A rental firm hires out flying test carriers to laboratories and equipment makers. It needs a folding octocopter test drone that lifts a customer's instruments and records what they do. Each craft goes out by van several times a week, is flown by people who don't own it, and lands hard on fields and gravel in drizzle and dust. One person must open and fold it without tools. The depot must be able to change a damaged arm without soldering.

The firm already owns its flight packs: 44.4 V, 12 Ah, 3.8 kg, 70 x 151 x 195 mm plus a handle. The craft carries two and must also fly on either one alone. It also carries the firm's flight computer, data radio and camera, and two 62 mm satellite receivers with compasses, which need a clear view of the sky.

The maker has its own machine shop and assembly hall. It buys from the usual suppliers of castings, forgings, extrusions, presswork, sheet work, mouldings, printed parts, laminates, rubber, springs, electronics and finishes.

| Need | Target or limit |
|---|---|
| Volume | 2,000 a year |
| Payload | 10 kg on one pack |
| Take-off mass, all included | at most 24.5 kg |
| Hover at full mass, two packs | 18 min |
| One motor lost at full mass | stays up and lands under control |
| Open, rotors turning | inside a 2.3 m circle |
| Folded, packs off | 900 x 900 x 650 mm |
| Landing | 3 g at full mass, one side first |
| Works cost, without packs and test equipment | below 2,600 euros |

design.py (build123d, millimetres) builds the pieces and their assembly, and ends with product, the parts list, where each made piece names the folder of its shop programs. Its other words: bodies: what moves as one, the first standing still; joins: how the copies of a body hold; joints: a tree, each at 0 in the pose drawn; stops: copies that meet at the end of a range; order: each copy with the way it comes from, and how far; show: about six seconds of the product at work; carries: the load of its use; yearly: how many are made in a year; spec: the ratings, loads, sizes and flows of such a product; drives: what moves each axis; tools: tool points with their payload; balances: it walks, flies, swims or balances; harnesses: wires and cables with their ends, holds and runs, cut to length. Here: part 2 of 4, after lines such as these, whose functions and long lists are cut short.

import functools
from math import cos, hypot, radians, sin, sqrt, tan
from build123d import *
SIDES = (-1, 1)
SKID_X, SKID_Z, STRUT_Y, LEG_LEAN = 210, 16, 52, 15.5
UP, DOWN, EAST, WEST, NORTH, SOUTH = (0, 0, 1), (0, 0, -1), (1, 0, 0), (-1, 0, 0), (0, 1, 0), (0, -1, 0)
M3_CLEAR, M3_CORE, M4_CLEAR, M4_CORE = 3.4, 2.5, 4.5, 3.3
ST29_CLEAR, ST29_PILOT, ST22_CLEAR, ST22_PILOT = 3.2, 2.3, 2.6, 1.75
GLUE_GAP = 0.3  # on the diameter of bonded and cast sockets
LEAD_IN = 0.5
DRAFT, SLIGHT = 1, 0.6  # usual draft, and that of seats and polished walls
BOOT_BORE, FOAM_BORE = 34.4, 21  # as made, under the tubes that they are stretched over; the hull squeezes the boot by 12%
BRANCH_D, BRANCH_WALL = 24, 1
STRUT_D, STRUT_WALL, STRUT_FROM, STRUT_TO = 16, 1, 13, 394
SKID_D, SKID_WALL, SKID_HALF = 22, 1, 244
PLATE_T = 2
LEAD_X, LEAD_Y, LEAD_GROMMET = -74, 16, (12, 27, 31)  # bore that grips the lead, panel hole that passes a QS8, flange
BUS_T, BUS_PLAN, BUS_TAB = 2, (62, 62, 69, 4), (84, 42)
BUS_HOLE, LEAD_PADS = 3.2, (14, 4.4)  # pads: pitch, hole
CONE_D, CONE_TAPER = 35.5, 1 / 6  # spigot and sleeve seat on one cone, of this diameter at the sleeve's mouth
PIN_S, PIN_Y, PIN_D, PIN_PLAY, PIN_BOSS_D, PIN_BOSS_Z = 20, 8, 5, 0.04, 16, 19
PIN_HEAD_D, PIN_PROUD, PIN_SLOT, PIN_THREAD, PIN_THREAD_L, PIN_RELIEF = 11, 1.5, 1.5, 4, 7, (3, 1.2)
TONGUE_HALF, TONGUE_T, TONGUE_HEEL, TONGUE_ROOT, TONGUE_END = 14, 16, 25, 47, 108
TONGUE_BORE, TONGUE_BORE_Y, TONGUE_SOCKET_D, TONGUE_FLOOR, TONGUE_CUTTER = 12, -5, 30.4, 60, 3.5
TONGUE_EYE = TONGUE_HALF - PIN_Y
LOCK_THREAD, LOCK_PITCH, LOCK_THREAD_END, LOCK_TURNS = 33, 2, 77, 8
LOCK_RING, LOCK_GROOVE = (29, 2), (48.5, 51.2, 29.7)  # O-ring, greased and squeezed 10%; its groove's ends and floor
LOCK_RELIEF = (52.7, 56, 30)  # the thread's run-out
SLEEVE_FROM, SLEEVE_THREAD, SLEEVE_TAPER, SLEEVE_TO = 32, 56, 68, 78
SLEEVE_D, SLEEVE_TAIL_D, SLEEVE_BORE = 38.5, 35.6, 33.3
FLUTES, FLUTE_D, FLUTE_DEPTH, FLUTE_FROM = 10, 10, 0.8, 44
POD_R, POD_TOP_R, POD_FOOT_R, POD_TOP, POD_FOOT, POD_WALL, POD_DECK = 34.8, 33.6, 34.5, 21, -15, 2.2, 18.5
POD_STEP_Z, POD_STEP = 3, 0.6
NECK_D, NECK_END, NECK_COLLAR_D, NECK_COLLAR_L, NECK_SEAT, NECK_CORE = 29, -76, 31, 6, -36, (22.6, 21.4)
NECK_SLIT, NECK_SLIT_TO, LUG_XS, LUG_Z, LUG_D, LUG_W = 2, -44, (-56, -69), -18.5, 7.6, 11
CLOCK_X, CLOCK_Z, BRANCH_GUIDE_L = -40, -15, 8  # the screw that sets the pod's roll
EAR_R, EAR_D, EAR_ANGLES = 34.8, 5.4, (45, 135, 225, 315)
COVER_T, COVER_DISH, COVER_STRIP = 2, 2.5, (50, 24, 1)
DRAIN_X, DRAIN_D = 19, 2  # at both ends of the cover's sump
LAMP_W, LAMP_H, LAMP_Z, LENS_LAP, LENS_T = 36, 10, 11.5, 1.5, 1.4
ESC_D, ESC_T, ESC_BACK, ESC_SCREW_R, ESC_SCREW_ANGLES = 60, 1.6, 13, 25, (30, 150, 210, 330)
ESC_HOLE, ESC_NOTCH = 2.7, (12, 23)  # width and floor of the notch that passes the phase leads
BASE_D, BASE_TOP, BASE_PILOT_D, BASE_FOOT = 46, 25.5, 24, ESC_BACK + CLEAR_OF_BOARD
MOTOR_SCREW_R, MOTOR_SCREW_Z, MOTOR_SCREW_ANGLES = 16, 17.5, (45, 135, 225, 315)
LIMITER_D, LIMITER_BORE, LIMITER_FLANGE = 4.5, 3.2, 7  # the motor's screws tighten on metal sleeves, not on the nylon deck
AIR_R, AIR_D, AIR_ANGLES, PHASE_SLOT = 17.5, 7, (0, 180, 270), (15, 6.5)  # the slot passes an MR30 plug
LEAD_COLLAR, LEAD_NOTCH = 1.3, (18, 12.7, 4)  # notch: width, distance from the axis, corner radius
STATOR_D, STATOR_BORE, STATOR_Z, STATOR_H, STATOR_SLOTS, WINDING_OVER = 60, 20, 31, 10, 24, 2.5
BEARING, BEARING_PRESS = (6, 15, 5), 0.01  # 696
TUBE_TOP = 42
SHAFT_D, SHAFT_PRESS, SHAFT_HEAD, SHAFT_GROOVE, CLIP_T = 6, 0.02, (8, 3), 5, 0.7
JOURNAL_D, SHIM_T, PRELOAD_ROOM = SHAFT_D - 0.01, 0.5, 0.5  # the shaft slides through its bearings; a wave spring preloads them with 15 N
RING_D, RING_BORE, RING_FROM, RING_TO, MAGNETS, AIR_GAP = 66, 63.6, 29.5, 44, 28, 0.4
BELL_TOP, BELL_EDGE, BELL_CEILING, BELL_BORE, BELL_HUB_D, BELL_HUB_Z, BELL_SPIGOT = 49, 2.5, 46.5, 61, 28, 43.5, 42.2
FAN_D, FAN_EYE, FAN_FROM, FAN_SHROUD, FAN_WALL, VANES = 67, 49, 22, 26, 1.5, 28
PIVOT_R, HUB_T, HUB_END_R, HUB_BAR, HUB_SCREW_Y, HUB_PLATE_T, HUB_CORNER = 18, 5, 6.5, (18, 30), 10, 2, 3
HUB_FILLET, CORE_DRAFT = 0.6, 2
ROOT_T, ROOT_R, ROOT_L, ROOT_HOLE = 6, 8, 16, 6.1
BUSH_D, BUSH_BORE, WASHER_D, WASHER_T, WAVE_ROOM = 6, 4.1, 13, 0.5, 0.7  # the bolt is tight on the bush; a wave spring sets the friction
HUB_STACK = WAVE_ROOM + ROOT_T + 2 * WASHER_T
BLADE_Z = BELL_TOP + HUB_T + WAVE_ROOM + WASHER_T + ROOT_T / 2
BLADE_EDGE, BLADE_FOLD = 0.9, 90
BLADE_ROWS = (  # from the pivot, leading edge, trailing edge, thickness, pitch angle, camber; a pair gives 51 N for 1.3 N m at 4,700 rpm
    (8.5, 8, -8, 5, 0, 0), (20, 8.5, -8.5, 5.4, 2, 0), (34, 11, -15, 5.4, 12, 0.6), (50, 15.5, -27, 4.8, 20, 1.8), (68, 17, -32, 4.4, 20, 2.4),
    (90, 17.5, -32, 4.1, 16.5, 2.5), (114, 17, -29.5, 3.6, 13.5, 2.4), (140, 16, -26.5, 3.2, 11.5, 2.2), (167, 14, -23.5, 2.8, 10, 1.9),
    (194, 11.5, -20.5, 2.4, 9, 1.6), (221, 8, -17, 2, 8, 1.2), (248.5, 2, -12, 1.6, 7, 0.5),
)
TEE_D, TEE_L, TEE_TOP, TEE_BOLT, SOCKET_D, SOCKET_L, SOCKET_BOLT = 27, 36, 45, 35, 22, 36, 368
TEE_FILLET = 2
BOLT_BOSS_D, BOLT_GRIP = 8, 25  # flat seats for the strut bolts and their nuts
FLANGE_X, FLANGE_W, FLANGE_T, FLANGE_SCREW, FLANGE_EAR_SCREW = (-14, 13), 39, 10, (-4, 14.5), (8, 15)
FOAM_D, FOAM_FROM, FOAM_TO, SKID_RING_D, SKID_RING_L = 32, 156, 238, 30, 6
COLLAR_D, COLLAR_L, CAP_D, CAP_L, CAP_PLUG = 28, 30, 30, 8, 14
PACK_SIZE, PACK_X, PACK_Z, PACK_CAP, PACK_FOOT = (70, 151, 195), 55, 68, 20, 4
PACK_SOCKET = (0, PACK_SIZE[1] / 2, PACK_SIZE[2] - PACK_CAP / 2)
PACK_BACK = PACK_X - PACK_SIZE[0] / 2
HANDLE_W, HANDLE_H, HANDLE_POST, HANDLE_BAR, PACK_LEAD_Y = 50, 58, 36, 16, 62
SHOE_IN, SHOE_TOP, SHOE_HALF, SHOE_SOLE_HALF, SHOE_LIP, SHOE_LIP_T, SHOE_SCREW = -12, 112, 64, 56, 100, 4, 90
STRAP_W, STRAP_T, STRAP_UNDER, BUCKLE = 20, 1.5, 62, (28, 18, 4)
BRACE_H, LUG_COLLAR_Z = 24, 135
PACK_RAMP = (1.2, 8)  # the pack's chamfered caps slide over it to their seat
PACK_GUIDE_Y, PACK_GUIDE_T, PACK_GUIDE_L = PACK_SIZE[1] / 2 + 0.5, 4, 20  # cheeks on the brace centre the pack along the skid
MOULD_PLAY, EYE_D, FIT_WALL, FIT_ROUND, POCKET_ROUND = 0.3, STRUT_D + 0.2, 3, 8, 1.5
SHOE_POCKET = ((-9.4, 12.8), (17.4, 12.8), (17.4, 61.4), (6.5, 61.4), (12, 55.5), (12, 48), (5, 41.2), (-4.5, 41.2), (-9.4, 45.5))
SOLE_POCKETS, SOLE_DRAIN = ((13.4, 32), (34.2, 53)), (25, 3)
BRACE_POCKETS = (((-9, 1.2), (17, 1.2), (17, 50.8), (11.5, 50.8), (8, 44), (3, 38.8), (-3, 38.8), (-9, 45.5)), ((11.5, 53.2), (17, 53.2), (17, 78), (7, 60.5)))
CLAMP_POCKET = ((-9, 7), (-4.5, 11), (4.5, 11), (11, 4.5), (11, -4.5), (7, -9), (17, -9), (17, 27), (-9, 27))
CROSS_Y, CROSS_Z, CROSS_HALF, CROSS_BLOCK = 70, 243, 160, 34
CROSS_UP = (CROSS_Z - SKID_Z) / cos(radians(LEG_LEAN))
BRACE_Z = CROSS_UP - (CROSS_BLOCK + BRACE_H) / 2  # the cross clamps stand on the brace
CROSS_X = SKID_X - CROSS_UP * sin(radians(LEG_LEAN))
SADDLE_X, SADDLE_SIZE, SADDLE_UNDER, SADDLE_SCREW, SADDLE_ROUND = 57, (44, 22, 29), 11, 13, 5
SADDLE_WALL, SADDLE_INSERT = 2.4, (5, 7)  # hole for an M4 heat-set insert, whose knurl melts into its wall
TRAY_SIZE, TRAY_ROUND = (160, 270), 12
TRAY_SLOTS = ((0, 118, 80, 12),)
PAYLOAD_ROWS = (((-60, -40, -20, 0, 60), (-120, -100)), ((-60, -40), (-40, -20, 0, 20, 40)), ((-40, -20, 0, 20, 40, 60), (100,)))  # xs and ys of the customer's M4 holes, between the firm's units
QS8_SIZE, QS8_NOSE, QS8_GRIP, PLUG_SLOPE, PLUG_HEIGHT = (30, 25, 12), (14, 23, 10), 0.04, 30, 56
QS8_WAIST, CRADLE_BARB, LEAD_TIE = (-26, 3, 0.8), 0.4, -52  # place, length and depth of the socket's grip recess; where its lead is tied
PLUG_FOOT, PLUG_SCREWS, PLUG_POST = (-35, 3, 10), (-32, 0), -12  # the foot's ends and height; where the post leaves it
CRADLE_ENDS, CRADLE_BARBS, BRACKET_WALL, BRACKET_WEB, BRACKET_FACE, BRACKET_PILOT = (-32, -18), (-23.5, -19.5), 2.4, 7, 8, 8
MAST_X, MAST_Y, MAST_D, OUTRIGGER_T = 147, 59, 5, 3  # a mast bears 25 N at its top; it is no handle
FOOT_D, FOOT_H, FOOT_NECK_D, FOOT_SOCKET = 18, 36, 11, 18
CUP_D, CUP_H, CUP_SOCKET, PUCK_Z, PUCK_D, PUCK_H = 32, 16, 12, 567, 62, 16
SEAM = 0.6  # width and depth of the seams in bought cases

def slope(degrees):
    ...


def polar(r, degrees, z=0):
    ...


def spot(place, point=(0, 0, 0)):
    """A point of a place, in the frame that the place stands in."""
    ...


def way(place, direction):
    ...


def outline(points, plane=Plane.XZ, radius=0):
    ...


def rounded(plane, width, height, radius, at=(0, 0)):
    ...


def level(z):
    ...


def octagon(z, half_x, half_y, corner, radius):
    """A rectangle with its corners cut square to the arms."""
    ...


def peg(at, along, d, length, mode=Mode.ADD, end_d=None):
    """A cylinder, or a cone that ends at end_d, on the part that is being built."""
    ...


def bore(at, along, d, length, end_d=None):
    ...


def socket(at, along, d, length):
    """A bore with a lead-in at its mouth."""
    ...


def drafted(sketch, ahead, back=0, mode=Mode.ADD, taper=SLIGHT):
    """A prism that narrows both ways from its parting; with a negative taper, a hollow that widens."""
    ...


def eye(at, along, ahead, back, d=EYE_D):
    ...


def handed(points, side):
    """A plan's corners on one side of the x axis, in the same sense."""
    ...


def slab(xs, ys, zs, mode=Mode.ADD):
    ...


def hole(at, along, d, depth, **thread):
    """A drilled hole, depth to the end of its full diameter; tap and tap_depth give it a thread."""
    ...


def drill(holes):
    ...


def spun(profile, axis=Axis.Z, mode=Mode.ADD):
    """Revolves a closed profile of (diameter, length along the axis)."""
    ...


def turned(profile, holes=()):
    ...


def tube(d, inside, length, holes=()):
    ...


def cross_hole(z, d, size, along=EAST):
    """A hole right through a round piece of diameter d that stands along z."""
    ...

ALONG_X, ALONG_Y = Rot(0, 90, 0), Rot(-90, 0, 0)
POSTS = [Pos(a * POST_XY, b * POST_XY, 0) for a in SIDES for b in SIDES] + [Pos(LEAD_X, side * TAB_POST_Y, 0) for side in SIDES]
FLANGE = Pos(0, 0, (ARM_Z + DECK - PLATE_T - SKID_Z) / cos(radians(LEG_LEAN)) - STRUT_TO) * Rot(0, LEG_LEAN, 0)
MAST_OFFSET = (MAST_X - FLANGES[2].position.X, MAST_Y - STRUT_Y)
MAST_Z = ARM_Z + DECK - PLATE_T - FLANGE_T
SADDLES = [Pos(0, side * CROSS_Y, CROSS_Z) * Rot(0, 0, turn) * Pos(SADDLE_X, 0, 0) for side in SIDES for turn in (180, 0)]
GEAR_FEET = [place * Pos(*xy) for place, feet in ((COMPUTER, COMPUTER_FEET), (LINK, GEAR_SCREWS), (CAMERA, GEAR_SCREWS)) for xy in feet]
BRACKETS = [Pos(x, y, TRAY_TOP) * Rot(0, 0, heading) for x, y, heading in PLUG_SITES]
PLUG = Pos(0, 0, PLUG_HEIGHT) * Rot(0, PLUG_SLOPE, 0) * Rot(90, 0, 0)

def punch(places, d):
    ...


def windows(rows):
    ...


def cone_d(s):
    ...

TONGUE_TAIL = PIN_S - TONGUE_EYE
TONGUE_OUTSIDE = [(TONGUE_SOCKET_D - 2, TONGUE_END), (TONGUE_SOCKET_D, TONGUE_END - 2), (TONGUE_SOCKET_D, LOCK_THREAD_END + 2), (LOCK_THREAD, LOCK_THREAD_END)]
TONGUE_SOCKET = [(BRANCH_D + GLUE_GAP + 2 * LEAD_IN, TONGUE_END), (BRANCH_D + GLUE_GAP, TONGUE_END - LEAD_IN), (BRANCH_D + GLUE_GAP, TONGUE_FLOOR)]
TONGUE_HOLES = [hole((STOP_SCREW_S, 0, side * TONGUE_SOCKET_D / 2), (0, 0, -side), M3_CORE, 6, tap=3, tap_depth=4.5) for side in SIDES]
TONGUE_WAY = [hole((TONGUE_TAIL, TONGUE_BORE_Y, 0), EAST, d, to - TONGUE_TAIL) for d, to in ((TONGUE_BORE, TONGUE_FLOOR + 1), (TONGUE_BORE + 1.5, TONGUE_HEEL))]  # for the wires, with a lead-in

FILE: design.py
def tongue_plan(end=TONGUE_ROOT):
    """The flat of the tongue: an eye round the pin, and a heel cut back so that the wires can bend."""
    inner = PIN_Y - TONGUE_EYE
    with BuildSketch() as sketch:
        with BuildLine():
            Polyline((PIN_S, inner), (TONGUE_HEEL, inner), (TONGUE_HEEL, -TONGUE_HALF), (end, -TONGUE_HALF), (end, TONGUE_HALF), (PIN_S, TONGUE_HALF))
            ThreePointArc((PIN_S, TONGUE_HALF), (TONGUE_TAIL, PIN_Y), (PIN_S, inner))
        make_face()
        fillet(sketch.vertices().sort_by_distance((TONGUE_HEEL, inner, 0))[0], TONGUE_CUTTER)
    return sketch.sketch


def make_tongue():
    with BuildPart() as tongue:
        spun([*TONGUE_OUTSIDE, (LOCK_THREAD, TONGUE_ROOT), (0, TONGUE_ROOT), (0, TONGUE_FLOOR), *reversed(TONGUE_SOCKET)], Axis.X)
        for start, end, floor in (LOCK_GROOVE, LOCK_RELIEF):
            spun([(floor, start), (SLEEVE_D, start), (SLEEVE_D, end), (floor, end)], Axis.X, Mode.SUBTRACT)
        extrude(tongue_plan(), TONGUE_T / 2, both=True)
        bore((PIN_S, PIN_Y, -TONGUE_T / 2), UP, PIN_D, TONGUE_T)
        drill(TONGUE_WAY + TONGUE_HOLES)
    return tongue.part


SLEEVE_OUTSIDE = [(SLEEVE_D - 0.6, SLEEVE_FROM), (SLEEVE_D, SLEEVE_FROM + 0.3), (SLEEVE_D, SLEEVE_TAPER), (SLEEVE_TAIL_D, SLEEVE_TO)]
SLEEVE_INSIDE = [(CONE_D + LEAD_IN, SLEEVE_FROM), (cone_d(SLEEVE_FROM + 1), SLEEVE_FROM + 1), (SLEEVE_BORE, SLEEVE_FROM + (CONE_D - SLEEVE_BORE) / CONE_TAPER), (SLEEVE_BORE, SLEEVE_THREAD)]
FLUTE_R = (SLEEVE_D + FLUTE_D) / 2 - FLUTE_DEPTH


def make_lock_sleeve():
    with BuildPart() as sleeve:
        spun([*SLEEVE_OUTSIDE, (LOCK_THREAD, SLEEVE_TO), (LOCK_THREAD, SLEEVE_THREAD), *reversed(SLEEVE_INSIDE)])
        with BuildSketch(level(FLUTE_FROM)):
            with PolarLocations(FLUTE_R, FLUTES):
                Circle(FLUTE_D / 2)
        extrude(amount=SLEEVE_TO - FLUTE_FROM, mode=Mode.SUBTRACT)
    return sleeve.part


PIN_SHOULDER = -PIN_BOSS_Z - LEAD_IN  # the nut presses the disc springs before it gets here
PIN_END, PIN_TOP = PIN_SHOULDER - PIN_THREAD_L, PIN_BOSS_Z + PIN_PROUD
PIN_TIP = [(PIN_THREAD - 2 * LEAD_IN, PIN_END), (PIN_THREAD, PIN_END + LEAD_IN), (PIN_THREAD, PIN_SHOULDER)]
PIN_SHANK = [(PIN_D - PIN_PLAY, PIN_SHOULDER + LEAD_IN), (PIN_D - PIN_PLAY, TONGUE_T / 2)]
PIN_HEAD = [(PIN_HEAD_D - PIN_PLAY, TONGUE_T / 2), (PIN_HEAD_D - PIN_PLAY, PIN_TOP)]


def grooved_pin(profile, groove_d, low, high):
    spun([(0, profile[0][1]), *profile, (0, profile[-1][1])])
    spun([(groove_d, low), (2 * groove_d, low), (2 * groove_d, high), (groove_d, high)], mode=Mode.SUBTRACT)


def make_hinge_pin():
    """Its head slides in the upper cheek and presses the tongue onto the washer in the lower one."""
    with BuildPart() as pin:
        grooved_pin(PIN_TIP + PIN_SHANK + PIN_HEAD, PIN_RELIEF[0], PIN_SHOULDER - PIN_RELIEF[1], PIN_SHOULDER)
        slab((-PIN_HEAD_D, PIN_HEAD_D), (-PIN_SLOT / 2, PIN_SLOT / 2), (PIN_TOP - PIN_SLOT, PIN_TOP), Mode.SUBTRACT)
    return pin.part


# ================================================================ pods
def pod_drum(grow=0):
    ledge = 2 * (POD_R + grow - POD_STEP_Z * slope(2 * DRAFT))
    return [(0, POD_FOOT), (2 * (POD_FOOT_R + grow), POD_FOOT), (2 * (POD_R + grow), 0), (ledge, POD_STEP_Z), (ledge - 2 * POD_STEP, POD_STEP_Z), (2 * (POD_TOP_R + grow), POD_TOP), (0, POD_TOP)]


POD_ROOM = [(0, POD_FOOT), (2 * (POD_FOOT_R - POD_WALL), POD_FOOT), (2 * (POD_TOP_R - POD_WALL), POD_DECK - 1), (2 * (POD_TOP_R - POD_WALL - 1), POD_DECK), (0, POD_DECK)]
NECK_BORE = [hole((NECK_END, 0, 0), EAST, BRANCH_D, NECK_SEAT - NECK_END)]  # it grips the tube, and so has no draft


def lamp_window(grow=0, length=14):
    """The window's outline, drawn out through the pod's wall with draft."""
    with BuildPart() as prism:
        extrude(rounded(Plane.YZ.offset(24), LAMP_W + 2 * grow, LAMP_H + 2 * grow, 4 + grow, (0, LAMP_Z)), length, taper=-DRAFT)
    return prism.part


def motor_openings(z, screw_d):
    """Screw holes and air holes, alike in the pod's deck and the motor's base."""
    with BuildSketch(level(z)) as sketch:
        with Locations(*(polar(MOTOR_SCREW_R, angle) for angle in MOTOR_SCREW_ANGLES)):
            Circle(screw_d / 2)
        with Locations(*(polar(AIR_R, angle) for angle in AIR_ANGLES)):
            Circle(AIR_D / 2)
    return sketch.sketch


def phase_slot(z, grow=0):
    with BuildSketch(level(z)) as sketch:
        with Locations((0, AIR_R)):
            SlotOverall(*(size + 2 * grow for size in PHASE_SLOT))
    return sketch.sketch


def make_pod_housing(drilled=True):
    with BuildPart() as pod:
        spun(pod_drum())
        collar = NECK_END + NECK_COLLAR_L
        spun([(0, NECK_END), (NECK_COLLAR_D, NECK_END), (NECK_COLLAR_D, collar), (NECK_D, collar + 2), (NECK_D, -POD_R / 2), (0, -POD_R / 2)], Axis.X)
        for x in LUG_XS:
            root, tip = LUG_D / 2 + 0.8, LUG_Z - LUG_D / 2
            extrude(outline([(x - root, -6), (x + root, -6), (x + LUG_D / 2, tip), (x - LUG_D / 2, tip)], radius=3.4), LUG_W / 2, both=True)
        for angle in EAR_ANGLES:
            peg(polar(EAR_R, angle, POD_FOOT), UP, EAR_D, -POD_FOOT, end_d=EAR_D + 0.5)
            peg(polar(EAR_R, angle), UP, EAR_D + 0.5, 5, end_d=1.5)
        peg((CLOCK_X, 0, CLOCK_Z), UP, 6, 2, end_d=7)
        extrude(phase_slot(POD_TOP, LEAD_COLLAR), BASE_TOP + LEAD_IN - POD_TOP, taper=DRAFT)  # lines the notch in the motor's base
        spun(POD_ROOM, mode=Mode.SUBTRACT)
        extrude(phase_slot(POD_DECK), STATOR_Z - POD_DECK, taper=-DRAFT, mode=Mode.SUBTRACT)
        for angle in ESC_SCREW_ANGLES:
            peg(polar(ESC_SCREW_R, angle, ESC_BACK), UP, 5, POD_DECK - ESC_BACK, end_d=5.3)
            bore(polar(ESC_SCREW_R, angle, ESC_BACK), UP, ST22_PILOT, POD_DECK - ESC_BACK)
        extrude(motor_openings(POD_DECK, LIMITER_D), POD_TOP - POD_DECK, mode=Mode.SUBTRACT)
        socket((0, 0, POD_TOP), DOWN, BASE_PILOT_D + 0.2, POD_TOP - POD_DECK)
        add(lamp_window(), mode=Mode.SUBTRACT)
        bore((NECK_END, 0, 0), EAST, NECK_CORE[0], -NECK_END - ESC_SCREW_R, NECK_CORE[1])
        flare = NECK_SLIT / 2 + 16 * slope(DRAFT)
        slit = outline([(-NECK_SLIT / 2, -8), (NECK_SLIT / 2, -8), (flare, -24), (-flare, -24)], Plane.YZ.offset(NECK_END))
        extrude(slit, NECK_SLIT_TO - NECK_END, dir=EAST, mode=Mode.SUBTRACT)
        bore((CLOCK_X, 0, CLOCK_Z), UP, 3, 5)
        for x in LUG_XS:
            bore((x, LUG_W / 2, LUG_Z), SOUTH, ST29_CLEAR, LUG_W)
        for angle in EAR_ANGLES:
            bore(polar(EAR_R, angle, POD_FOOT), UP, ST22_PILOT, 8.5)
        if drilled:
            drill(NECK_BORE)
    return pod.part


COVER_LIP = 2 * (POD_FOOT_R - POD_WALL) - 0.3
COVER_BEND = 2 * POD_FOOT_R - 14


def cover_dish():
    with BuildPart() as dish:
        spun([(0, 0), (COVER_LIP - 3.3, 0), (COVER_BEND, -COVER_DISH), (0, -COVER_DISH)])
        fillet(dish.edges().filter_by(GeomType.CIRCLE).sort_by(Axis.Z)[0], 2 * COVER_T)
        add(cover_sump())
    return dish.part


def cover_sump():
    with BuildPart() as sump:
        extrude(rounded(level(-COVER_DISH), *(size - 2 * COVER_T for size in COVER_STRIP[:2]), 3), -COVER_STRIP[2], taper=30)
    return sump.part


def make_pod_cover():
    rim, lip = 2 * POD_FOOT_R, COVER_LIP
    floor = -COVER_DISH - COVER_T
    with BuildPart() as cover:
        spun([(0, floor), (rim - 12, floor), (rim - 5, -COVER_T), (rim - 0.4, -COVER_T), (rim, 0), (lip, 0), (lip - 0.6, 1.6), (lip - 3, 1.6), (lip - 3.3, 0), (0, 0)])
        fillet(cover.edges().filter_by(GeomType.CIRCLE).sort_by(Axis.Z)[0], 3 * COVER_T)
        extrude(rounded(level(floor), *COVER_STRIP[:2], 3), -COVER_STRIP[2], taper=30)
        add(cover_dish(), mode=Mode.SUBTRACT)
        for side in SIDES:
            bore((side * DRAIN_X, 0, 0), DOWN, DRAIN_D, COVER_STRIP[2] - floor)
        for angle in EAR_ANGLES:
            peg(polar(EAR_R, angle), DOWN, EAR_D, COVER_T, end_d=EAR_D - 0.2)
            bore(polar(EAR_R, angle), DOWN, ST22_CLEAR, COVER_T)
    return cover.part


def make_lens():
    with BuildPart() as plug:
        extrude(rounded(Plane.YZ.offset(24), LAMP_W - 0.1, LAMP_H - 0.1, 4, (0, LAMP_Z)), 14)
        spun(pod_drum(-1), mode=Mode.SUBTRACT)
    with BuildPart() as lens:
        extrude(rounded(Plane.YZ.offset(24), LAMP_W + 2 * LENS_LAP, LAMP_H + 2 * LENS_LAP, 4 + LENS_LAP, (0, LAMP_Z)), 14, taper=DRAFT)
        spun(pod_drum(), mode=Mode.SUBTRACT)
        add(plug.part)
        spun(pod_drum(LENS_T), mode=Mode.INTERSECT)
    return lens.part


def make_speed_controller():
    with BuildPart() as board:
        with BuildSketch():
            Circle(ESC_D / 2)
            punch([Pos(polar(ESC_SCREW_R, -angle)) for angle in ESC_SCREW_ANGLES], ESC_HOLE)
            with Locations((0, -ESC_NOTCH[1])):
                RectangleRounded(ESC_NOTCH[0], ESC_NOTCH[0], 2, align=(Align.CENTER, Align.MAX), mode=Mode.SUBTRACT)
        extrude(amount=ESC_T)
    return board.part


# ================================================================ motors
BASE_LOWER = [(BASE_PILOT_D - 2 * LEAD_IN, BASE_FOOT), (BASE_PILOT_D, BASE_FOOT + LEAD_IN), (BASE_PILOT_D, POD_TOP), (BASE_D, POD_TOP)]
BASE_UPPER = [(STATOR_BORE - 1, TUBE_TOP), (STATOR_BORE - 0.04, TUBE_TOP - LEAD_IN), (STATOR_BORE - 0.04, STATOR_Z), (BASE_PILOT_D, STATOR_Z), (BASE_PILOT_D, BASE_TOP), (BASE_D, BASE_TOP)]
BASE_BORE = 13


def bearing_seat(mouth, inward):
    seat, floor = BEARING[1] - BEARING_PRESS, mouth + inward * BEARING[2]
    return [(seat + 0.6, mouth), (seat, mouth + inward * 0.3), (seat, floor), (BASE_BORE, floor)]


def make_motor_base():
    with BuildPart() as base:
        spun([*BASE_LOWER, *reversed(BASE_UPPER), *bearing_seat(TUBE_TOP, -1), *reversed(bearing_seat(BASE_FOOT, 1))])
        extrude(motor_openings(POD_TOP, 3), BASE_TOP - POD_TOP, mode=Mode.SUBTRACT)
        width, floor, radius = LEAD_NOTCH
        extrude(rounded(level(POD_TOP), width, width, radius, (0, floor + width / 2)), BASE_TOP - POD_TOP, mode=Mode.SUBTRACT)
    return base.part


BELL_RIM = [(RING_BORE - 0.7, BELL_SPIGOT), (RING_BORE - 0.05, BELL_SPIGOT + 0.3), (RING_BORE - 0.05, RING_TO), (RING_D, RING_TO)]
BELL_CROWN = [(RING_D - 4 * BELL_EDGE, BELL_TOP), (RING_D - 1.5, BELL_TOP - 1), (RING_D, BELL_TOP - BELL_EDGE)]
BELL_NOSE_D = 8.6  # nose, preload spring and shim bear on the bearings' inner rings only


def make_bell():
    """Closed above: rain stays out, and the fan draws all its air through the filter, the arm and the pod."""
    with BuildPart() as bell:
        nose = TUBE_TOP + PRELOAD_ROOM
        spun([*BELL_RIM, *reversed(BELL_CROWN), (SHAFT_D + 0.6, BELL_TOP), (SHAFT_D, BELL_TOP - 0.3), (SHAFT_D, nose), (BELL_NOSE_D, nose), (BELL_NOSE_D, BELL_HUB_Z),
              (BELL_HUB_D, BELL_HUB_Z), (BELL_HUB_D, BELL_CEILING), (BELL_BORE, BELL_CEILING), (BELL_BORE, BELL_SPIGOT)])
        for side in SIDES:
            bore((0, side * HUB_SCREW_Y, BELL_TOP), DOWN, 3, BELL_TOP - BELL_HUB_Z)
    return bell.part


CLIP_GROOVE = CLIP_T + 0.05  # DIN 6799
SHAFT_CLIP_Z = BASE_FOOT - SHIM_T - CLIP_T
SHAFT_END = SHAFT_CLIP_Z - 1.2
SHAFT_PROFILE = [(SHAFT_D - 0.6, SHAFT_END), (JOURNAL_D, SHAFT_END + 0.3), (JOURNAL_D, TUBE_TOP), (SHAFT_D + SHAFT_PRESS, TUBE_TOP + LEAD_IN), (SHAFT_D + SHAFT_PRESS, BELL_TOP),
                 (SHAFT_HEAD[0] - 0.04, BELL_TOP), (SHAFT_HEAD[0] - 0.04, BELL_TOP + SHAFT_HEAD[1])]


def make_motor_shaft():
    with BuildPart() as shaft:
        grooved_pin(SHAFT_PROFILE, SHAFT_GROOVE, SHAFT_CLIP_Z, SHAFT_CLIP_Z + CLIP_GROOVE)
    return shaft.part


def make_stator():
    yoke, tips = 40, STATOR_D - 2
    with BuildPart() as stator:
        with BuildSketch(level(STATOR_Z)):
            Circle(STATOR_D / 2)
            Circle(tips / 2, mode=Mode.SUBTRACT)
            Circle(yoke / 2)
        extrude(amount=STATOR_H)
        with Locations((0, 0, STATOR_Z + STATOR_H / 2)), PolarLocations((yoke + tips) / 4, STATOR_SLOTS):
            Box((tips - yoke) / 2 + 0.6, 4.6, STATOR_H + 2 * WINDING_OVER)
        socket((0, 0, STATOR_Z), UP, STATOR_BORE, STATOR_H)
    return stator.part


def make_magnet_ring():
    with BuildPart() as ring:
        spun([(RING_BORE, RING_FROM), (RING_D, RING_FROM), (RING_D, RING_TO), (RING_BORE + 0.6, RING_TO), (RING_BORE, RING_TO - 0.3)])
        with Locations((0, 0, STATOR_Z)), PolarLocations(STATOR_D / 2 + AIR_GAP, MAGNETS):
            Box(1.6, 5.4, STATOR_H, align=(Align.MIN, Align.CENTER, Align.MIN))
    return ring.part


def make_motor_fan():
    spigot = RING_BORE - 0.2
    with BuildPart() as fan:
        spun([(FAN_EYE, FAN_SHROUD), (FAN_D, FAN_SHROUD), (FAN_D - 0.3, RING_FROM), (spigot, RING_FROM), (spigot - 0.1, STATOR_Z - 0.2), (spigot - 2.3, STATOR_Z - 0.2),
              (spigot - 2.6, FAN_SHROUD + FAN_WALL), (FAN_EYE + 0.2, FAN_SHROUD + FAN_WALL)])
        with BuildSketch(level(FAN_SHROUD)):
            with PolarLocations((FAN_EYE + FAN_D) / 4, VANES):
                Trapezoid(2.6, (FAN_D - FAN_EYE) / 2 - 0.4, 85, rotation=90)
        extrude(amount=FAN_FROM - FAN_SHROUD, taper=DRAFT)
    return fan.part


# ================================================================ propellers
def hub_plan():
    half = [(PIVOT_R + HUB_END_R, -HUB_END_R + 2), (PIVOT_R + HUB_END_R, HUB_END_R - 2), (HUB_BAR[0] / 2 + 1, HUB_BAR[1] / 2), (-HUB_BAR[0] / 2 - 1, HUB_BAR[1] / 2)]
    return outline(half + [(-x, -y) for x, y in half], Plane.XY, HUB_END_R)


def make_hub(stock=0):
    """With stock it is the casting: the seat on the bell stands proud by so much, the shaft's bore is cored under size, and the pivot holes are left out."""
    foot = 2 * (BLADE_Z - BELL_TOP - HUB_T) * slope(DRAFT)
    with BuildPart() as hub:
        extrude(Pos(0, 0, HUB_T) * hub_plan(), -HUB_T - stock, taper=DRAFT)
        extrude(rounded(level(HUB_T), HUB_BAR[0] + foot, HUB_BAR[1] - 3 * HUB_FILLET, HUB_CORNER), HUB_STACK, taper=DRAFT)
        seats = hub.faces().filter_by(Plane.XY).sort_by(Axis.Z)[1]
        fillet(seats.inner_wires()[0].edges(), HUB_FILLET)
        top = HUB_T + HUB_STACK
        for y, d in ((0, SHAFT_HEAD[0] - 1.5), *((side * HUB_SCREW_Y, 3.2) for side in SIDES)):
            bore((0, y, top), DOWN, d + 2 * top * slope(CORE_DRAFT), top + stock, d - 2 * stock * slope(CORE_DRAFT))
        if not stock:
            socket((0, 0, 0), UP, SHAFT_HEAD[0], top)
            for side in SIDES:
                bore((side * PIVOT_R, 0, 0), UP, 4, HUB_T)
    return hub.part


def make_hub_plate():
    with BuildPart() as plate:
        extrude(hub_plan(), HUB_PLATE_T, dir=UP)
        bore((0, 0, 0), UP, SHAFT_HEAD[0], HUB_PLATE_T)
        for side in SIDES:
            bore((side * PIVOT_R, 0, 0), UP, 4.3, HUB_PLATE_T)
            bore((0, side * HUB_SCREW_Y, 0), UP, M3_CLEAR, HUB_PLATE_T)
    return plate.part


def make_pivot_bush():
    return tube(BUSH_D, BUSH_BORE, HUB_STACK)


def camber_point(row, hand, share, face=0):
    """A point of a blade's section, share of the chord behind its leading edge: on its back (1), camber line (0) or face (-1)."""
    x, leading, trailing, thickness, pitch, camber = row
    y = leading + (trailing - leading) * share
    half = (thickness - BLADE_EDGE / 3) * 1.3 * sqrt(share) * (1 - share) + BLADE_EDGE / 2 * share
    return (x, hand * y, y * slope(pitch) + 4 * camber * share * (1 - share) + face * half)


def blade_section(row):
    shares = (1, 0.72, 0.47, 0.27, 0.12, 0.03)
    points = [Vector(camber_point(row, 1, share, face)) for face, run in ((1, shares), (0, (0,)), (-1, shares[::-1])) for share in run]
    skin = Edge.make_spline(points, parameters=list(range(len(points))))
    return Face(Wire([skin, Edge.make_line(points[-1], points[0])]))


BLADE_HOLES = [hole((0, 0, ROOT_T / 2), DOWN, ROOT_HOLE, ROOT_T + 2)]


@functools.cache
def make_blade_ccw(drilled=True):
    neck = PIVOT_R - HUB_BAR[0] / 2  # lies against the hub's bar when the blade is folded
    with BuildPart() as piece:
        with BuildSketch():
            Circle(ROOT_R)
            Polygon((0, -ROOT_R), (ROOT_R, -neck), (ROOT_L, -neck), (ROOT_L, neck), (ROOT_R, neck), (0, ROOT_R), align=None)
        extrude(amount=ROOT_T / 2, both=True, taper=DRAFT)
        loft([blade_section(row) for row in BLADE_ROWS])
        if drilled:
            drill(BLADE_HOLES)
    return piece.part


def make_blade_cw(drilled=True):
    with BuildPart() as piece:
        add(mirror(make_blade_ccw(drilled), Plane.XZ, mode=Mode.PRIVATE))
    return piece.part


# ================================================================ landing gear
# Where a landing bends the strut most, at brace and cross clamp, its holes lie along the neutral axis.
STRUT_HOLES = [cross_hole(z - STRUT_FROM, STRUT_D, d, along) for z, d, along in ((TEE_BOLT, 3.2, EAST), (SHOE_SCREW, 3.2, EAST), (BRACE_Z, 3.2, NORTH), (CROSS_UP, 4.2, NORTH), (SOCKET_BOLT, 3.2, EAST))]
CROSS_PINS = [side * (SADDLE_X + SADDLE_SCREW) for side in SIDES]

CROSS_HOLES = [cross_hole(CROSS_HALF + x, STRUT_D, 3.2) for x in CROSS_PINS] + [cross_hole(CROSS_HALF + side * CROSS_X, STRUT_D, 4.2, NORTH) for side in SIDES]


def make_strut():
    return tube(STRUT_D, STRUT_D - 2 * STRUT_WALL, STRUT_TO - STRUT_FROM, STRUT_HOLES)


def make_cross_tube():
    return tube(STRUT_D, STRUT_D - 2 * STRUT_WALL, 2 * CROSS_HALF, CROSS_HOLES)


def make_skid():
    return tube(SKID_D, SKID_D - 2 * SKID_WALL, 2 * SKID_HALF)


def make_skid_sleeve():
    return tube(FOAM_D, FOAM_BORE, FOAM_TO - FOAM_FROM)


def make_skid_ring():
    """A silicone ring at each end keeps the foam sleeve from creeping along the skid."""
    return tube(SKID_RING_D, FOAM_BORE, SKID_RING_L)


COLLAR_BORE = SKID_D + GLUE_GAP / 2
CAP_PLUG_D, CAP_VENT, CAP_WALL = SKID_D - 2 * SKID_WALL - GLUE_GAP / 2, 6, 2
CAP_ROOM = [(0, -CAP_PLUG), (CAP_PLUG_D - 2 * CAP_WALL, -CAP_PLUG), (CAP_PLUG_D - 2 * CAP_WALL - 0.6, CAP_L - 3.6), (CAP_PLUG_D - 3 * CAP_WALL - 0.6, CAP_L - 2.6), (0, CAP_L - 2.6)]
CAP_GROOVE = [(SKID_D, 0), (CAP_D - 2 * CAP_WALL, 0), (CAP_D - 2 * CAP_WALL - 0.8, CAP_L / 2), (SKID_D + 0.4, CAP_L / 2)]


def collar_core(end):
    """The bore widens from its middle to each end."""
    return turned([(0, COLLAR_L / 2), (COLLAR_BORE, COLLAR_L / 2), (COLLAR_BORE + COLLAR_L * slope(SLIGHT), end), (0, end)])


def make_skid_collar():
    with BuildPart() as collar:
        spun([(0, 0), (SKID_D + 3, 0), (COLLAR_D - 0.5, 6), (COLLAR_D, COLLAR_L), (0, COLLAR_L)])
        add([collar_core(0), collar_core(COLLAR_L)], mode=Mode.SUBTRACT)
    return collar.part


def make_skid_cap():
    tip = CAP_PLUG_D - 2 * CAP_PLUG * slope(SLIGHT)
    with BuildPart() as cap:
        spun([(0, -CAP_PLUG), (tip - 1.4, -CAP_PLUG), (tip, 1 - CAP_PLUG), (CAP_PLUG_D, 0), (CAP_D, 0), (CAP_D - 0.2, CAP_L - 4), (CAP_D - 3, CAP_L - 1.5), (CAP_D - 10, CAP_L), (0, CAP_L)])
        for hollow in (CAP_ROOM, CAP_GROOVE):
            spun(hollow, mode=Mode.SUBTRACT)
        bore((0, 0, CAP_L), DOWN, CAP_VENT, CAP_L)
    return cap.part


TEE_SKID_BORE, TEE_STRUT_BORE = (SKID_D + 0.5, SKID_D + 0.15), (STRUT_D + 0.75, STRUT_D + 0.15)  # at the mouth and at the end


def bolt_bosses(z):
    for side in SIDES:
        peg((side * BOLT_GRIP / 2, 0, z), (-side, 0, 0), BOLT_BOSS_D, 3, end_d=BOLT_BOSS_D + 1)


def make_skid_tee():
    with BuildPart() as tee:
        with Locations(ALONG_Y * Rot(0, 0, 90)):
            Cylinder(TEE_D / 2, TEE_L)
        peg((0, 0, 0), UP, SOCKET_D, TEE_TOP)
        fillet(tee.edges().filter_by(GeomType.BSPLINE), TEE_FILLET)
        bolt_bosses(TEE_BOLT)
        web = [(-TEE_L / 2 + 1, 0), (TEE_L / 2 - 1, 0), (TEE_L / 2 - 1, TEE_D / 2 - 1), (SOCKET_D / 2 - 1, TEE_BOLT), (1 - SOCKET_D / 2, TEE_BOLT), (1 - TEE_L / 2, TEE_D / 2 - 1)]
        extrude(outline(web, Plane.YZ), 1.3, both=True)
        for side in SIDES:
            bore((0, side * TEE_L / 2, 0), (0, -side, 0), TEE_SKID_BORE[0], TEE_L / 2, TEE_SKID_BORE[1])
        bore((0, 0, TEE_TOP), DOWN, TEE_STRUT_BORE[0], TEE_TOP - STRUT_FROM, TEE_STRUT_BORE[1])
        bore((-BOLT_GRIP / 2, 0, TEE_BOLT), EAST, 3.2, BOLT_GRIP)
    return tee.part


SOCKET_HOLES = [
    cross_hole(SOCKET_BOLT - STRUT_TO, BOLT_GRIP, 3.2),
    *(hole(spot(FLANGE, (x, side * y, 0)), way(FLANGE, DOWN), core, FLANGE_T + 3, tap=size, tap_depth=FLANGE_T + 1.5)
      for (x, y), core, size in ((FLANGE_SCREW, M4_CORE, 4), (FLANGE_EAR_SCREW, M3_CORE, 3)) for side in SIDES),
]


def make_leg_socket(drilled=True):
    with BuildPart() as piece:
        extrude(rounded(Plane(FLANGE), FLANGE_X[1] - FLANGE_X[0], FLANGE_W, 4, (sum(FLANGE_X) / 2, 0)), -FLANGE_T)
        peg((0, 0, -SOCKET_L), UP, SOCKET_D, SOCKET_L)
        bolt_bosses(SOCKET_BOLT - STRUT_TO)
        socket((0, 0, -SOCKET_L), UP, STRUT_D + GLUE_GAP, SOCKET_L)
        if drilled:
            drill(SOCKET_HOLES)
    return piece.part


# ================================================================ test fit: shoes, tray, masts
def pin_hole(at, along, length):
    """For a self-tapping screw that passes a tube and bites behind it."""
    bore(at, along, ST29_CLEAR, -SHOE_IN)
    bore(at, along, ST29_PILOT, length)


def strut_block(z, half, y=0):
    """The plan of a block round the struts, with the face that the pack leans on."""
    with BuildSketch(level(z)) as sketch:
        with Locations(((PACK_BACK + SHOE_IN) / 2, y)):
            Rectangle(PACK_BACK - SHOE_IN, 2 * half)
        fillet(sketch.vertices().group_by(Axis.X)[0], FIT_ROUND)
        fillet(sketch.vertices().group_by(Axis.X)[-1], FIT_ROUND / 2)
    return sketch.sketch


def pack_ramp(top, half=PACK_GUIDE_Y):
    """Flares the pack's way toward the top of a block."""
    run, rise = PACK_RAMP
    loft([rounded(level(z), PACK_SIZE[0] + 2 * grow, 2 * (half + grow), POCKET_ROUND + grow, (PACK_X, 0)) for z, grow in ((top - rise, 0), (top, run))], mode=Mode.SUBTRACT)


def pocket(corners, mouth, floor):
    """A drafted pocket with rounded corners."""
    narrower = abs(floor - mouth) * slope(SLIGHT)
    with BuildSketch(level(floor)) as bottom:
        add(outline(corners, Plane.XY))
        offset(amount=-narrower, kind=Kind.INTERSECTION)
        fillet(bottom.vertices(), POCKET_ROUND)
    with BuildPart() as hollow:
        extrude(bottom.sketch, mouth - floor, taper=-SLIGHT)
        fillet(hollow.faces().sort_by(Axis.Z)[0 if floor < mouth else -1].edges(), POCKET_ROUND - MOULD_PLAY)
    return hollow.part


def oblong(xs, ys):
    return [(xs[0], ys[0]), (xs[1], ys[0]), (xs[1], ys[1]), (xs[0], ys[1])]


SHOE_FRONT = PACK_BACK + PACK_SIZE[0]
SHOE_TOE, STRAP_HALF, STRAP_SLOT = SHOE_FRONT + SHOE_LIP_T, STRAP_W / 2 + 0.5, (STRAP_UNDER - STRAP_T - 1, STRAP_UNDER)
SHOE_PIN = 27


def under_sole(rise):
    """What lies under the sole's arch."""
    with BuildPart() as under:
        with BuildSketch(Plane.XZ):
            with BuildLine():
                arch = ThreePointArc((PACK_BACK - 6, TEE_TOP + rise), (PACK_X, PACK_Z - 10 + rise), (SHOE_TOE + 1, PACK_Z - 8 + rise))
                Polyline(arch @ 1, (SHOE_TOE + 1, 0), (PACK_BACK - 6, 0), arch @ 0)
            make_face()
        extrude(amount=SHOE_HALF, both=True)
    return under.part


@functools.cache
def shoe_pockets():
    """All open upward, under the pack and behind it."""
    roof, beside_strap = STRAP_UNDER + FIT_WALL, (-STRAP_HALF, STRAP_HALF)
    with BuildPart() as pockets:
        for side in SIDES:
            for ys in SOLE_POCKETS:
                drafted(outline(handed(oblong((PACK_BACK + 0.5, SHOE_FRONT), ys), side), level(PACK_Z), 2 * POCKET_ROUND), 0, PACK_Z - TEE_TOP)
        add(under_sole(FIT_WALL), mode=Mode.SUBTRACT)
        fillet([edge for face in pockets.faces().filter_by(GeomType.CYLINDER) if face.area > 500 for edge in face.edges()], POCKET_ROUND)
        add([pocket(handed(SHOE_POCKET, side), SHOE_TOP, TEE_TOP + FIT_WALL) for side in SIDES])
        add(pocket(oblong((SHOE_POCKET[0][0], SHOE_POCKET[1][0]), beside_strap), SHOE_TOP, roof))
        add(pocket(oblong((PACK_BACK + 0.5, SHOE_FRONT - FIT_WALL), beside_strap), PACK_Z, roof))
    return pockets.part


def strap_channel():
    """Under the sole, and up through the lip."""
    back, low, high = SHOE_IN + FIT_WALL, TEE_TOP - 1, SHOE_LIP + 1
    half = [(STRAP_HALF + abs(z - PACK_Z) * slope(SLIGHT), z) for z in (low, PACK_Z, high)]
    with BuildPart() as channel:
        extrude(outline([(back - 0.3, low), (SHOE_TOE + 1, low), (SHOE_TOE + 1, high), (SHOE_FRONT, high), (SHOE_FRONT, PACK_Z), (SHOE_FRONT - 0.3, STRAP_UNDER), (back, STRAP_UNDER)]), STRAP_W, both=True)
        extrude(outline(half + [(-y, z) for y, z in reversed(half)], Plane.YZ), 2 * SHOE_TOE, both=True, mode=Mode.INTERSECT)
    return channel.part


def make_pack_shoe():
    seat = SHOE_FRONT + MOULD_PLAY
    with BuildPart() as shoe:
        drafted(outline(oblong((PACK_BACK - 2, SHOE_TOE), (-SHOE_SOLE_HALF, SHOE_SOLE_HALF)), level(PACK_Z), POCKET_ROUND), SHOE_LIP - PACK_Z, PACK_Z - TEE_TOP)
        add(under_sole(0), mode=Mode.SUBTRACT)
        extrude(outline([(0, PACK_Z), (seat, PACK_Z), (seat + 0.3, SHOE_LIP - 4), (seat + 1.5, SHOE_LIP), (0, SHOE_LIP)]), SHOE_HALF, both=True, mode=Mode.SUBTRACT)
        drafted(strut_block(PACK_Z, SHOE_HALF), SHOE_TOP - PACK_Z, PACK_Z - TEE_TOP)
        pack_ramp(SHOE_TOP)
        add([shoe_pockets(), strap_channel()], mode=Mode.SUBTRACT)
        slab((SHOE_IN, 0), (-STRAP_HALF, STRAP_HALF), STRAP_SLOT, Mode.SUBTRACT)
        for side in SIDES:
            eye((0, side * STRUT_Y, PACK_Z), UP, SHOE_TOP - PACK_Z, PACK_Z - TEE_TOP)
            pin_hole((SHOE_IN, side * STRUT_Y, SHOE_SCREW), EAST, SHOE_PIN)
            for x, y in ((SHOE_IN / 2 + 1, STRUT_Y / 2), *((SOLE_DRAIN[0], sum(ys) / 2) for ys in SOLE_POCKETS)):
                bore((x, side * y, TEE_TOP), UP, SOLE_DRAIN[1], PACK_Z - TEE_TOP)
    return shoe.part


BRACE_HALF, BRACE_PIN = STRUT_Y - SHOE_IN, 27


def make_leg_brace():
    inner, outer, tip = PACK_GUIDE_Y, PACK_GUIDE_Y + PACK_GUIDE_T, PACK_BACK + PACK_GUIDE_L
    half = [(PACK_BACK, inner), (tip - 7, inner), (tip, inner + 1.5), (tip, outer), (PACK_BACK - 6, outer), (6, BRACE_HALF), (SHOE_IN, BRACE_HALF)]
    with BuildSketch() as rim:
        add(outline(half + handed(half, -1), Plane.XY))
        fillet(rim.vertices().group_by(Axis.X)[0], FIT_ROUND)
        fillet(rim.vertices().filter_by_position(Axis.X, 0, PACK_BACK), POCKET_ROUND)
    with BuildPart() as brace:
        drafted(rim.sketch, BRACE_H / 2, BRACE_H / 2)
        pack_ramp(BRACE_H / 2)
        for side in SIDES:
            for corners in BRACE_POCKETS:
                drafted(outline(handed(corners, side), Plane.XY, POCKET_ROUND), BRACE_H / 2, BRACE_H / 2, Mode.SUBTRACT, -SLIGHT)
            eye((0, side * STRUT_Y, 0), UP, BRACE_H / 2, BRACE_H / 2)
            pin_hole((0, side * BRACE_HALF, 0), (0, -side, 0), BRACE_PIN)
    return brace.part


CROSS_GRIP, CROSS_TOP, CROSS_CORE = CROSS_Y - STRUT_Y - 2 * SHOE_IN, CROSS_BLOCK / 2 + PACK_RAMP[1], 50
CROSS_EYE = Pos(0, CROSS_Y - STRUT_Y, 0)


def cross_eye(side, d=EYE_D):
    """Half of the cross tube's eye. It flares from its waist, with one flank along the tube and one square to the strut"""
    sections = []
    for run in (0, CROSS_CORE):
        width, flare = d + 2 * run * slope(DRAFT), run * slope(LEG_LEAN)
        with BuildSketch(Plane.YZ.offset(side * run)) as section:
            with Locations((CROSS_EYE.position.Y, -side * flare / 2)):
                SlotOverall(width / cos(radians(LEG_LEAN)) + flare, width, rotation=90)
        sections.append(section.sketch)
    with BuildPart() as half:
        loft(sections, ruled=True)
    return half.part


@functools.cache
def clamp_pocket(side):
    """From above (1) or below (-1), down to the cross tube's sleeve and the web beside it."""
    with BuildPart() as hollow:
        add(pocket(CLAMP_POCKET, CROSS_TOP if side > 0 else -CROSS_BLOCK / 2, -side * FIT_ROUND))
        with Locations(CROSS_EYE * Rot(0, LEG_LEAN / 2, 0) * Pos(0, 0, side * (FIT_WALL - CROSS_BLOCK) / 2)):
            Box(2 * CROSS_GRIP, 2 * CROSS_GRIP, CROSS_BLOCK, mode=Mode.SUBTRACT)
        add([cross_eye(end, STRUT_D + 2 * FIT_WALL - 1) for end in SIDES], mode=Mode.SUBTRACT)
    return hollow.part


def make_cross_clamp_right():
    """Holds a strut and the level cross tube side by side; one bolt passes through both."""
    with BuildPart() as clamp:
        drafted(strut_block(0, CROSS_GRIP / 2, (CROSS_Y - STRUT_Y) / 2), CROSS_TOP, CROSS_BLOCK / 2)
        pack_ramp(CROSS_TOP)
        for side in SIDES:
            add([clamp_pocket(side), cross_eye(side)], mode=Mode.SUBTRACT)
        eye((0, 0, 0), UP, CROSS_TOP, CROSS_BLOCK / 2)
        bore((0, SHOE_IN, 0), NORTH, M4_CLEAR, CROSS_GRIP)
    return clamp.part


def make_cross_clamp_left():
    with BuildPart() as clamp:
        add(mirror(make_cross_clamp_right(), Plane.XZ, mode=Mode.PRIVATE))
    return clamp.part


SADDLE_TOP = SADDLE_SIZE[2] - SADDLE_UNDER


def make_tray_saddle():
    length, width, _ = SADDLE_SIZE
    half = [(width / 2 - abs(z) * slope(DRAFT), z) for z in (-SADDLE_UNDER, 0, SADDLE_TOP)]
    with BuildPart() as hollow:
        drafted(rounded(level(SADDLE_TOP), length - 2 * SADDLE_WALL, width - 2 * SADDLE_WALL, POCKET_ROUND), 0, SADDLE_TOP)
        bore((-length / 2, 0, 0), EAST, EYE_D + 2 * SADDLE_WALL, length)
        for x, d in ((0, 2 * SADDLE_INSERT[0]), (SADDLE_SCREW, 2 * ST29_CLEAR)):
            bore((x, 0, SADDLE_TOP), DOWN, d, SADDLE_TOP, d + 2 * SADDLE_TOP * slope(DRAFT))
    with BuildPart() as saddle:
        extrude(outline(half + [(-y, z) for y, z in reversed(half)], Plane.YZ), length / 2, both=True)
        fillet(saddle.edges().filter_by(Axis.X).group_by(Axis.Z)[0], SADDLE_ROUND)
        add(hollow.part, mode=Mode.SUBTRACT)
        eye((0, 0, 0), EAST, length / 2, length / 2)
        bore((SADDLE_SCREW, 0, 0), DOWN, ST29_CLEAR, SADDLE_UNDER)
        bore((SADDLE_SCREW, 0, STRUT_D / 4), UP, ST29_PILOT - 0.15, SADDLE_TOP, ST29_PILOT + 0.25)
        bore((0, 0, SADDLE_TOP), DOWN, *SADDLE_INSERT)
    return saddle.part


TANK_LUG_H, TANK_LUG_W, TANK_LUG_SCREW, TANK_LUG_SLIT = 16, 10, -17, 2


def make_tank_lug():
    with BuildSketch() as rim:
        Circle(-SHOE_IN)
        with Locations((TANK_LUG_SCREW - 1, 0)):
            Rectangle(28, TANK_LUG_W)
        fillet(rim.vertices(), 2)
    with BuildPart() as lug:
        drafted(rim.sketch, TANK_LUG_H / 2, TANK_LUG_H / 2)
        drafted(outline(oblong((2 * TANK_LUG_SCREW, 0), (-TANK_LUG_SLIT / 2, TANK_LUG_SLIT / 2)), Plane.XY), TANK_LUG_H / 2, TANK_LUG_H / 2, Mode.SUBTRACT, -SLIGHT)
        eye((0, 0, 0), UP, TANK_LUG_H / 2, TANK_LUG_H / 2, STRUT_D + 0.1)
        bore((TANK_LUG_SCREW, -TANK_LUG_W / 2, 0), NORTH, M3_CLEAR, TANK_LUG_W)
    return lug.part


def make_tray():
    with BuildPart() as tray:
        with BuildSketch():
            RectangleRounded(*TRAY_SIZE, TRAY_ROUND)
            punch(SADDLES, M4_CLEAR)
            punch(GEAR_FEET, M3_CLEAR)
            punch([bracket * Pos(x, 0, 0) for bracket in BRACKETS for x in PLUG_SCREWS], ST29_CLEAR)
            punch([Pos(x, y) for xs, ys in PAYLOAD_ROWS for x in xs for y in ys], M4_CLEAR)
            windows(TRAY_SLOTS)
        extrude(amount=PLATE_T)
    return tray.part


JAW_IN = QS8_SIZE[1] / 2 + 0.1
JAW_OUT = JAW_IN + BRACKET_WALL
BARB_Z = QS8_SIZE[2] / 2 - 0.5


def barb_windows():
    """The steel that forms the barbs comes up through the cradle's floor."""
    back, crest = -BRACKET_WEB - BRACKET_WALL, QS8_SIZE[1] / 2 - CRADLE_BARB
    section = [(JAW_IN - 3.2, back), (JAW_IN + 0.3, back), (JAW_IN + 0.15, BARB_Z - 1), (crest, BARB_Z), (JAW_IN - 2.2, BARB_Z)]
    with BuildPart() as steel:
        for side in SIDES:
            extrude(outline([(side * y, z) for y, z in section], Plane.YZ), QS8_SIZE[0], both=True)
        start, end = CRADLE_BARBS
        extrude(outline([(start - 0.9, back), (end + 0.9, back), (end, BARB_Z), (start, BARB_Z)]), JAW_OUT, both=True, mode=Mode.INTERSECT)
    return steel.part


def socket_cradle():
    """The QS8 socket snaps in from the side, with its lead on: ribs enter its grip recesses, and a barb on each jaw keeps it down."""
    length, width, thickness = QS8_SIZE
    waist, waist_l, waist_depth = QS8_WAIST
    (back, front), stop, rib, crest = CRADLE_ENDS, -length - 0.1, JAW_IN - waist_depth, width / 2 - CRADLE_BARB
    start, end = (waist + side * (waist_l - MOULD_PLAY) / 2 for side in SIDES)
    jaw = [(back, rib - 0.5), (stop, rib - 0.5), (stop, JAW_IN), (start, JAW_IN), (start, rib), (end, rib), (end, JAW_IN), (front, JAW_IN), (front, JAW_OUT), (back, JAW_OUT)]
    barb = [(JAW_IN + 1, BARB_Z - 1.5), (crest, BARB_Z - 1.5), (crest, BARB_Z), (crest + 0.05, thickness / 2), (JAW_IN + 0.2, BRACKET_FACE), (JAW_IN + 1, BRACKET_FACE)]
    with BuildPart() as cradle:
        slab((stop, front - 0.2), (-JAW_IN - 1, JAW_IN + 1), (-BRACKET_WEB, -(thickness + MOULD_PLAY) / 2))
        for side in SIDES:
            drafted(outline(handed(jaw, side), level(-BRACKET_WEB)), BRACKET_WEB + BRACKET_FACE)
            extrude(outline([(side * y, z) for y, z in barb], Plane.YZ.offset(CRADLE_BARBS[0])), CRADLE_BARBS[1] - CRADLE_BARBS[0], dir=EAST)
    return cradle.part


def boss_pockets(side):
    """They core the foot out beside each screw, from the web (1) or from the face (-1)."""
    with BuildPart() as pockets:
        for x in PLUG_SCREWS:
            drafted(rounded(Plane((x, side * ST29_CLEAR, PLUG_FOOT[2] / 2), EAST, (0, side, 0)), BRACKET_WALL, PLUG_FOOT[2] - 4, 1), BRACKET_WEB, taper=-DRAFT)
    return pockets.part


def make_plug_bracket():
    """One web carries foot, post and cradle, and the arm that the lead is tied to."""
    (heel, toe, high), (back, front), wall, web = PLUG_FOOT, CRADLE_ENDS, BRACKET_WALL, Plane.XZ.offset(-BRACKET_WEB)
    on_plug = lambda points: [spot(PLUG, (x, y, 0))[::2] for x, y in points]
    post = [(heel, 0), (toe, 0), (toe, high), (PLUG_POST, high), *on_plug([(front - 2, -JAW_IN - 1), (back + 0.5, -JAW_IN - 1)])]
    arm = [(back, 4), (LEAD_TIE - 3, 4), (LEAD_TIE - 3, 6), (LEAD_TIE - 6, 6)]
    bosses = (PLUG_SCREWS[0] + 3, PLUG_SCREWS[1] - 3)
    hollow = [(heel + wall, high), (bosses[0], high), (bosses[0], wall), (bosses[1], wall), (bosses[1], high - wall), (PLUG_POST - 2, high - wall), *on_plug([(front - 3.5, -JAW_OUT), (back + 4, -JAW_OUT)])]
    with BuildPart() as bracket:
        drafted(outline(post, web), BRACKET_WEB + BRACKET_FACE)
        drafted(outline(hollow, web, wall / 2), BRACKET_WEB + BRACKET_FACE, 0, Mode.SUBTRACT, -SLIGHT)
        for corners in (post, on_plug(oblong(CRADLE_ENDS, (-JAW_OUT, JAW_OUT))), on_plug(arm + handed(arm, -1))):
            extrude(outline(corners, web), wall, dir=NORTH)
        add(PLUG * socket_cradle())
        add([PLUG * barb_windows(), *map(boss_pockets, SIDES)], mode=Mode.SUBTRACT)
        for x in PLUG_SCREWS:
            bore((x, 0, 0), UP, ST29_PILOT, BRACKET_PILOT)
    return bracket.part


def make_outrigger():
    x, y = FLANGE_EAR_SCREW
    tip, aside = MAST_OFFSET
    with BuildPart() as plate:
        with BuildSketch():
            add(outline([(x - 4.5, -y - 4.5), (x + 14, -y - 4.5), (tip + 9, aside - 7), (tip + 9, aside + 8), (x + 14, y + 4.5), (x - 4.5, y + 4.5)], Plane.XY, 4))
            with Locations((FLANGE_T * slope(LEG_LEAN), 0)):
                Circle(SOCKET_D / 2 + 1.2, mode=Mode.SUBTRACT)
            punch([Pos(x, side * y) for side in SIDES], M3_CLEAR)
            punch([Pos(tip, aside)], M4_CLEAR)
        extrude(amount=OUTRIGGER_T / 2, both=True)
    return plate.part


FOOT_PROFILE = [(FOOT_NECK_D - 2, FOOT_H), (FOOT_NECK_D, FOOT_H - 1), (FOOT_NECK_D, 24), (FOOT_D - 3, 20), (FOOT_D - 3, 6), (FOOT_D, 4), (FOOT_D, 0)]
FOOT_HOLES = [hole((0, 0, FOOT_H), DOWN, MAST_D + 0.1, FOOT_SOCKET), hole((0, 0, 0), UP, M4_CORE, 12, tap=4, tap_depth=9.5)]
CUP_PROFILE = [(FOOT_NECK_D - 3, -CUP_H), (FOOT_NECK_D, -10), (CUP_D - 4, -5), (CUP_D, -3), (CUP_D, 0)]
MAST_L = PUCK_Z - CUP_H + CUP_SOCKET - (MAST_Z + FOOT_H - FOOT_SOCKET)


def make_mast_foot():
    return turned([(0, FOOT_H), *FOOT_PROFILE, (0, 0)], FOOT_HOLES)


def make_mast_cup():
    return turned([(0, -CUP_H), *CUP_PROFILE, (0, 0)], [hole((0, 0, -CUP_H), UP, MAST_D + 0.1, CUP_SOCKET)])


def make_mast_rod():
    return tube(MAST_D, 0, MAST_L)


def make_distribution_board():
    with BuildPart() as board:
        with BuildSketch():
            add(octagon(0, *BUS_PLAN))
            with Locations((-BUS_TAB[0] / 2, 0)):
                RectangleRounded(BUS_TAB[0], 2 * BUS_TAB[1], BUS_PLAN[3])
            fillet([v for v in vertices() if abs(abs(v.Y) - BUS_TAB[1]) < 0.1 and v.X > -BUS_PLAN[0]], BUS_PLAN[3])
            punch(POSTS, BUS_HOLE)
            punch([Pos(LEAD_X, a * LEAD_Y + b * LEAD_PADS[0] / 2) for a in SIDES for b in SIDES], LEAD_PADS[1])
        extrude(amount=BUS_T)
    return board.part


# ================================================================ bought units
def make_flight_pack():
    thick, wide, high = PACK_SIZE
    with BuildPart() as pack:
        extrude(rounded(level(PACK_CAP), thick - 3, wide - 3, 7), high - 2 * PACK_CAP)
        for z, height in ((-PACK_FOOT, PACK_CAP + PACK_FOOT), (high - PACK_CAP, PACK_CAP)):
            extrude(rounded(level(z), thick, wide, 8), height)
        chamfer(pack.edges().group_by(Axis.Z)[0], 2.5)
        slab((-thick, thick), (-SHOE_SOLE_HALF - 0.5, SHOE_SOLE_HALF + 0.5), (-PACK_FOOT, 0), Mode.SUBTRACT)
        for side in SIDES:  # sunk panels on all four faces
            extrude(rounded(Plane.YZ.offset(side * thick / 2), wide - 34, high - 2 * PACK_CAP - 12, 5, (0, high / 2)), 3, both=True, mode=Mode.SUBTRACT)
            extrude(rounded(Plane.XZ.offset(side * wide / 2), thick - 26, high - 2 * PACK_CAP - 12, 4, (0, high / 2)), 4, both=True, mode=Mode.SUBTRACT)
        for z in (PACK_CAP / 2, high - PACK_CAP / 4):
            with BuildSketch(level(z)):
                Rectangle(thick + SEAM, wide + SEAM)
                RectangleRounded(thick - 2 * SEAM, wide - 2 * SEAM, 8 - SEAM, mode=Mode.SUBTRACT)
            extrude(amount=SEAM, mode=Mode.SUBTRACT)
        post = HANDLE_POST - wide / 2
        extrude(outline([(-wide / 2 + 1, high - 8), (post, high - 8), (post - 8, high + HANDLE_H), (-wide / 2 + 3, high + HANDLE_H)], Plane.YZ, 6), HANDLE_W / 2, both=True)
        bar = [(post - 12, high + HANDLE_H - 3), (20, high + 40), (46, high + 16), (46, high - 8), (34, high - 8), (34, high + 11), (15, high + 29), (post - 12, high + HANDLE_H - 15)]
        extrude(outline(bar, Plane.YZ, 3), HANDLE_BAR / 2, both=True)
        extrude(rounded(Plane.XZ.offset(wide / 2), HANDLE_W - 22, 24, 3, (0, high + 36)), -5, mode=Mode.SUBTRACT)
        bore(PACK_SOCKET, SOUTH, 6, 7)
    return pack.part
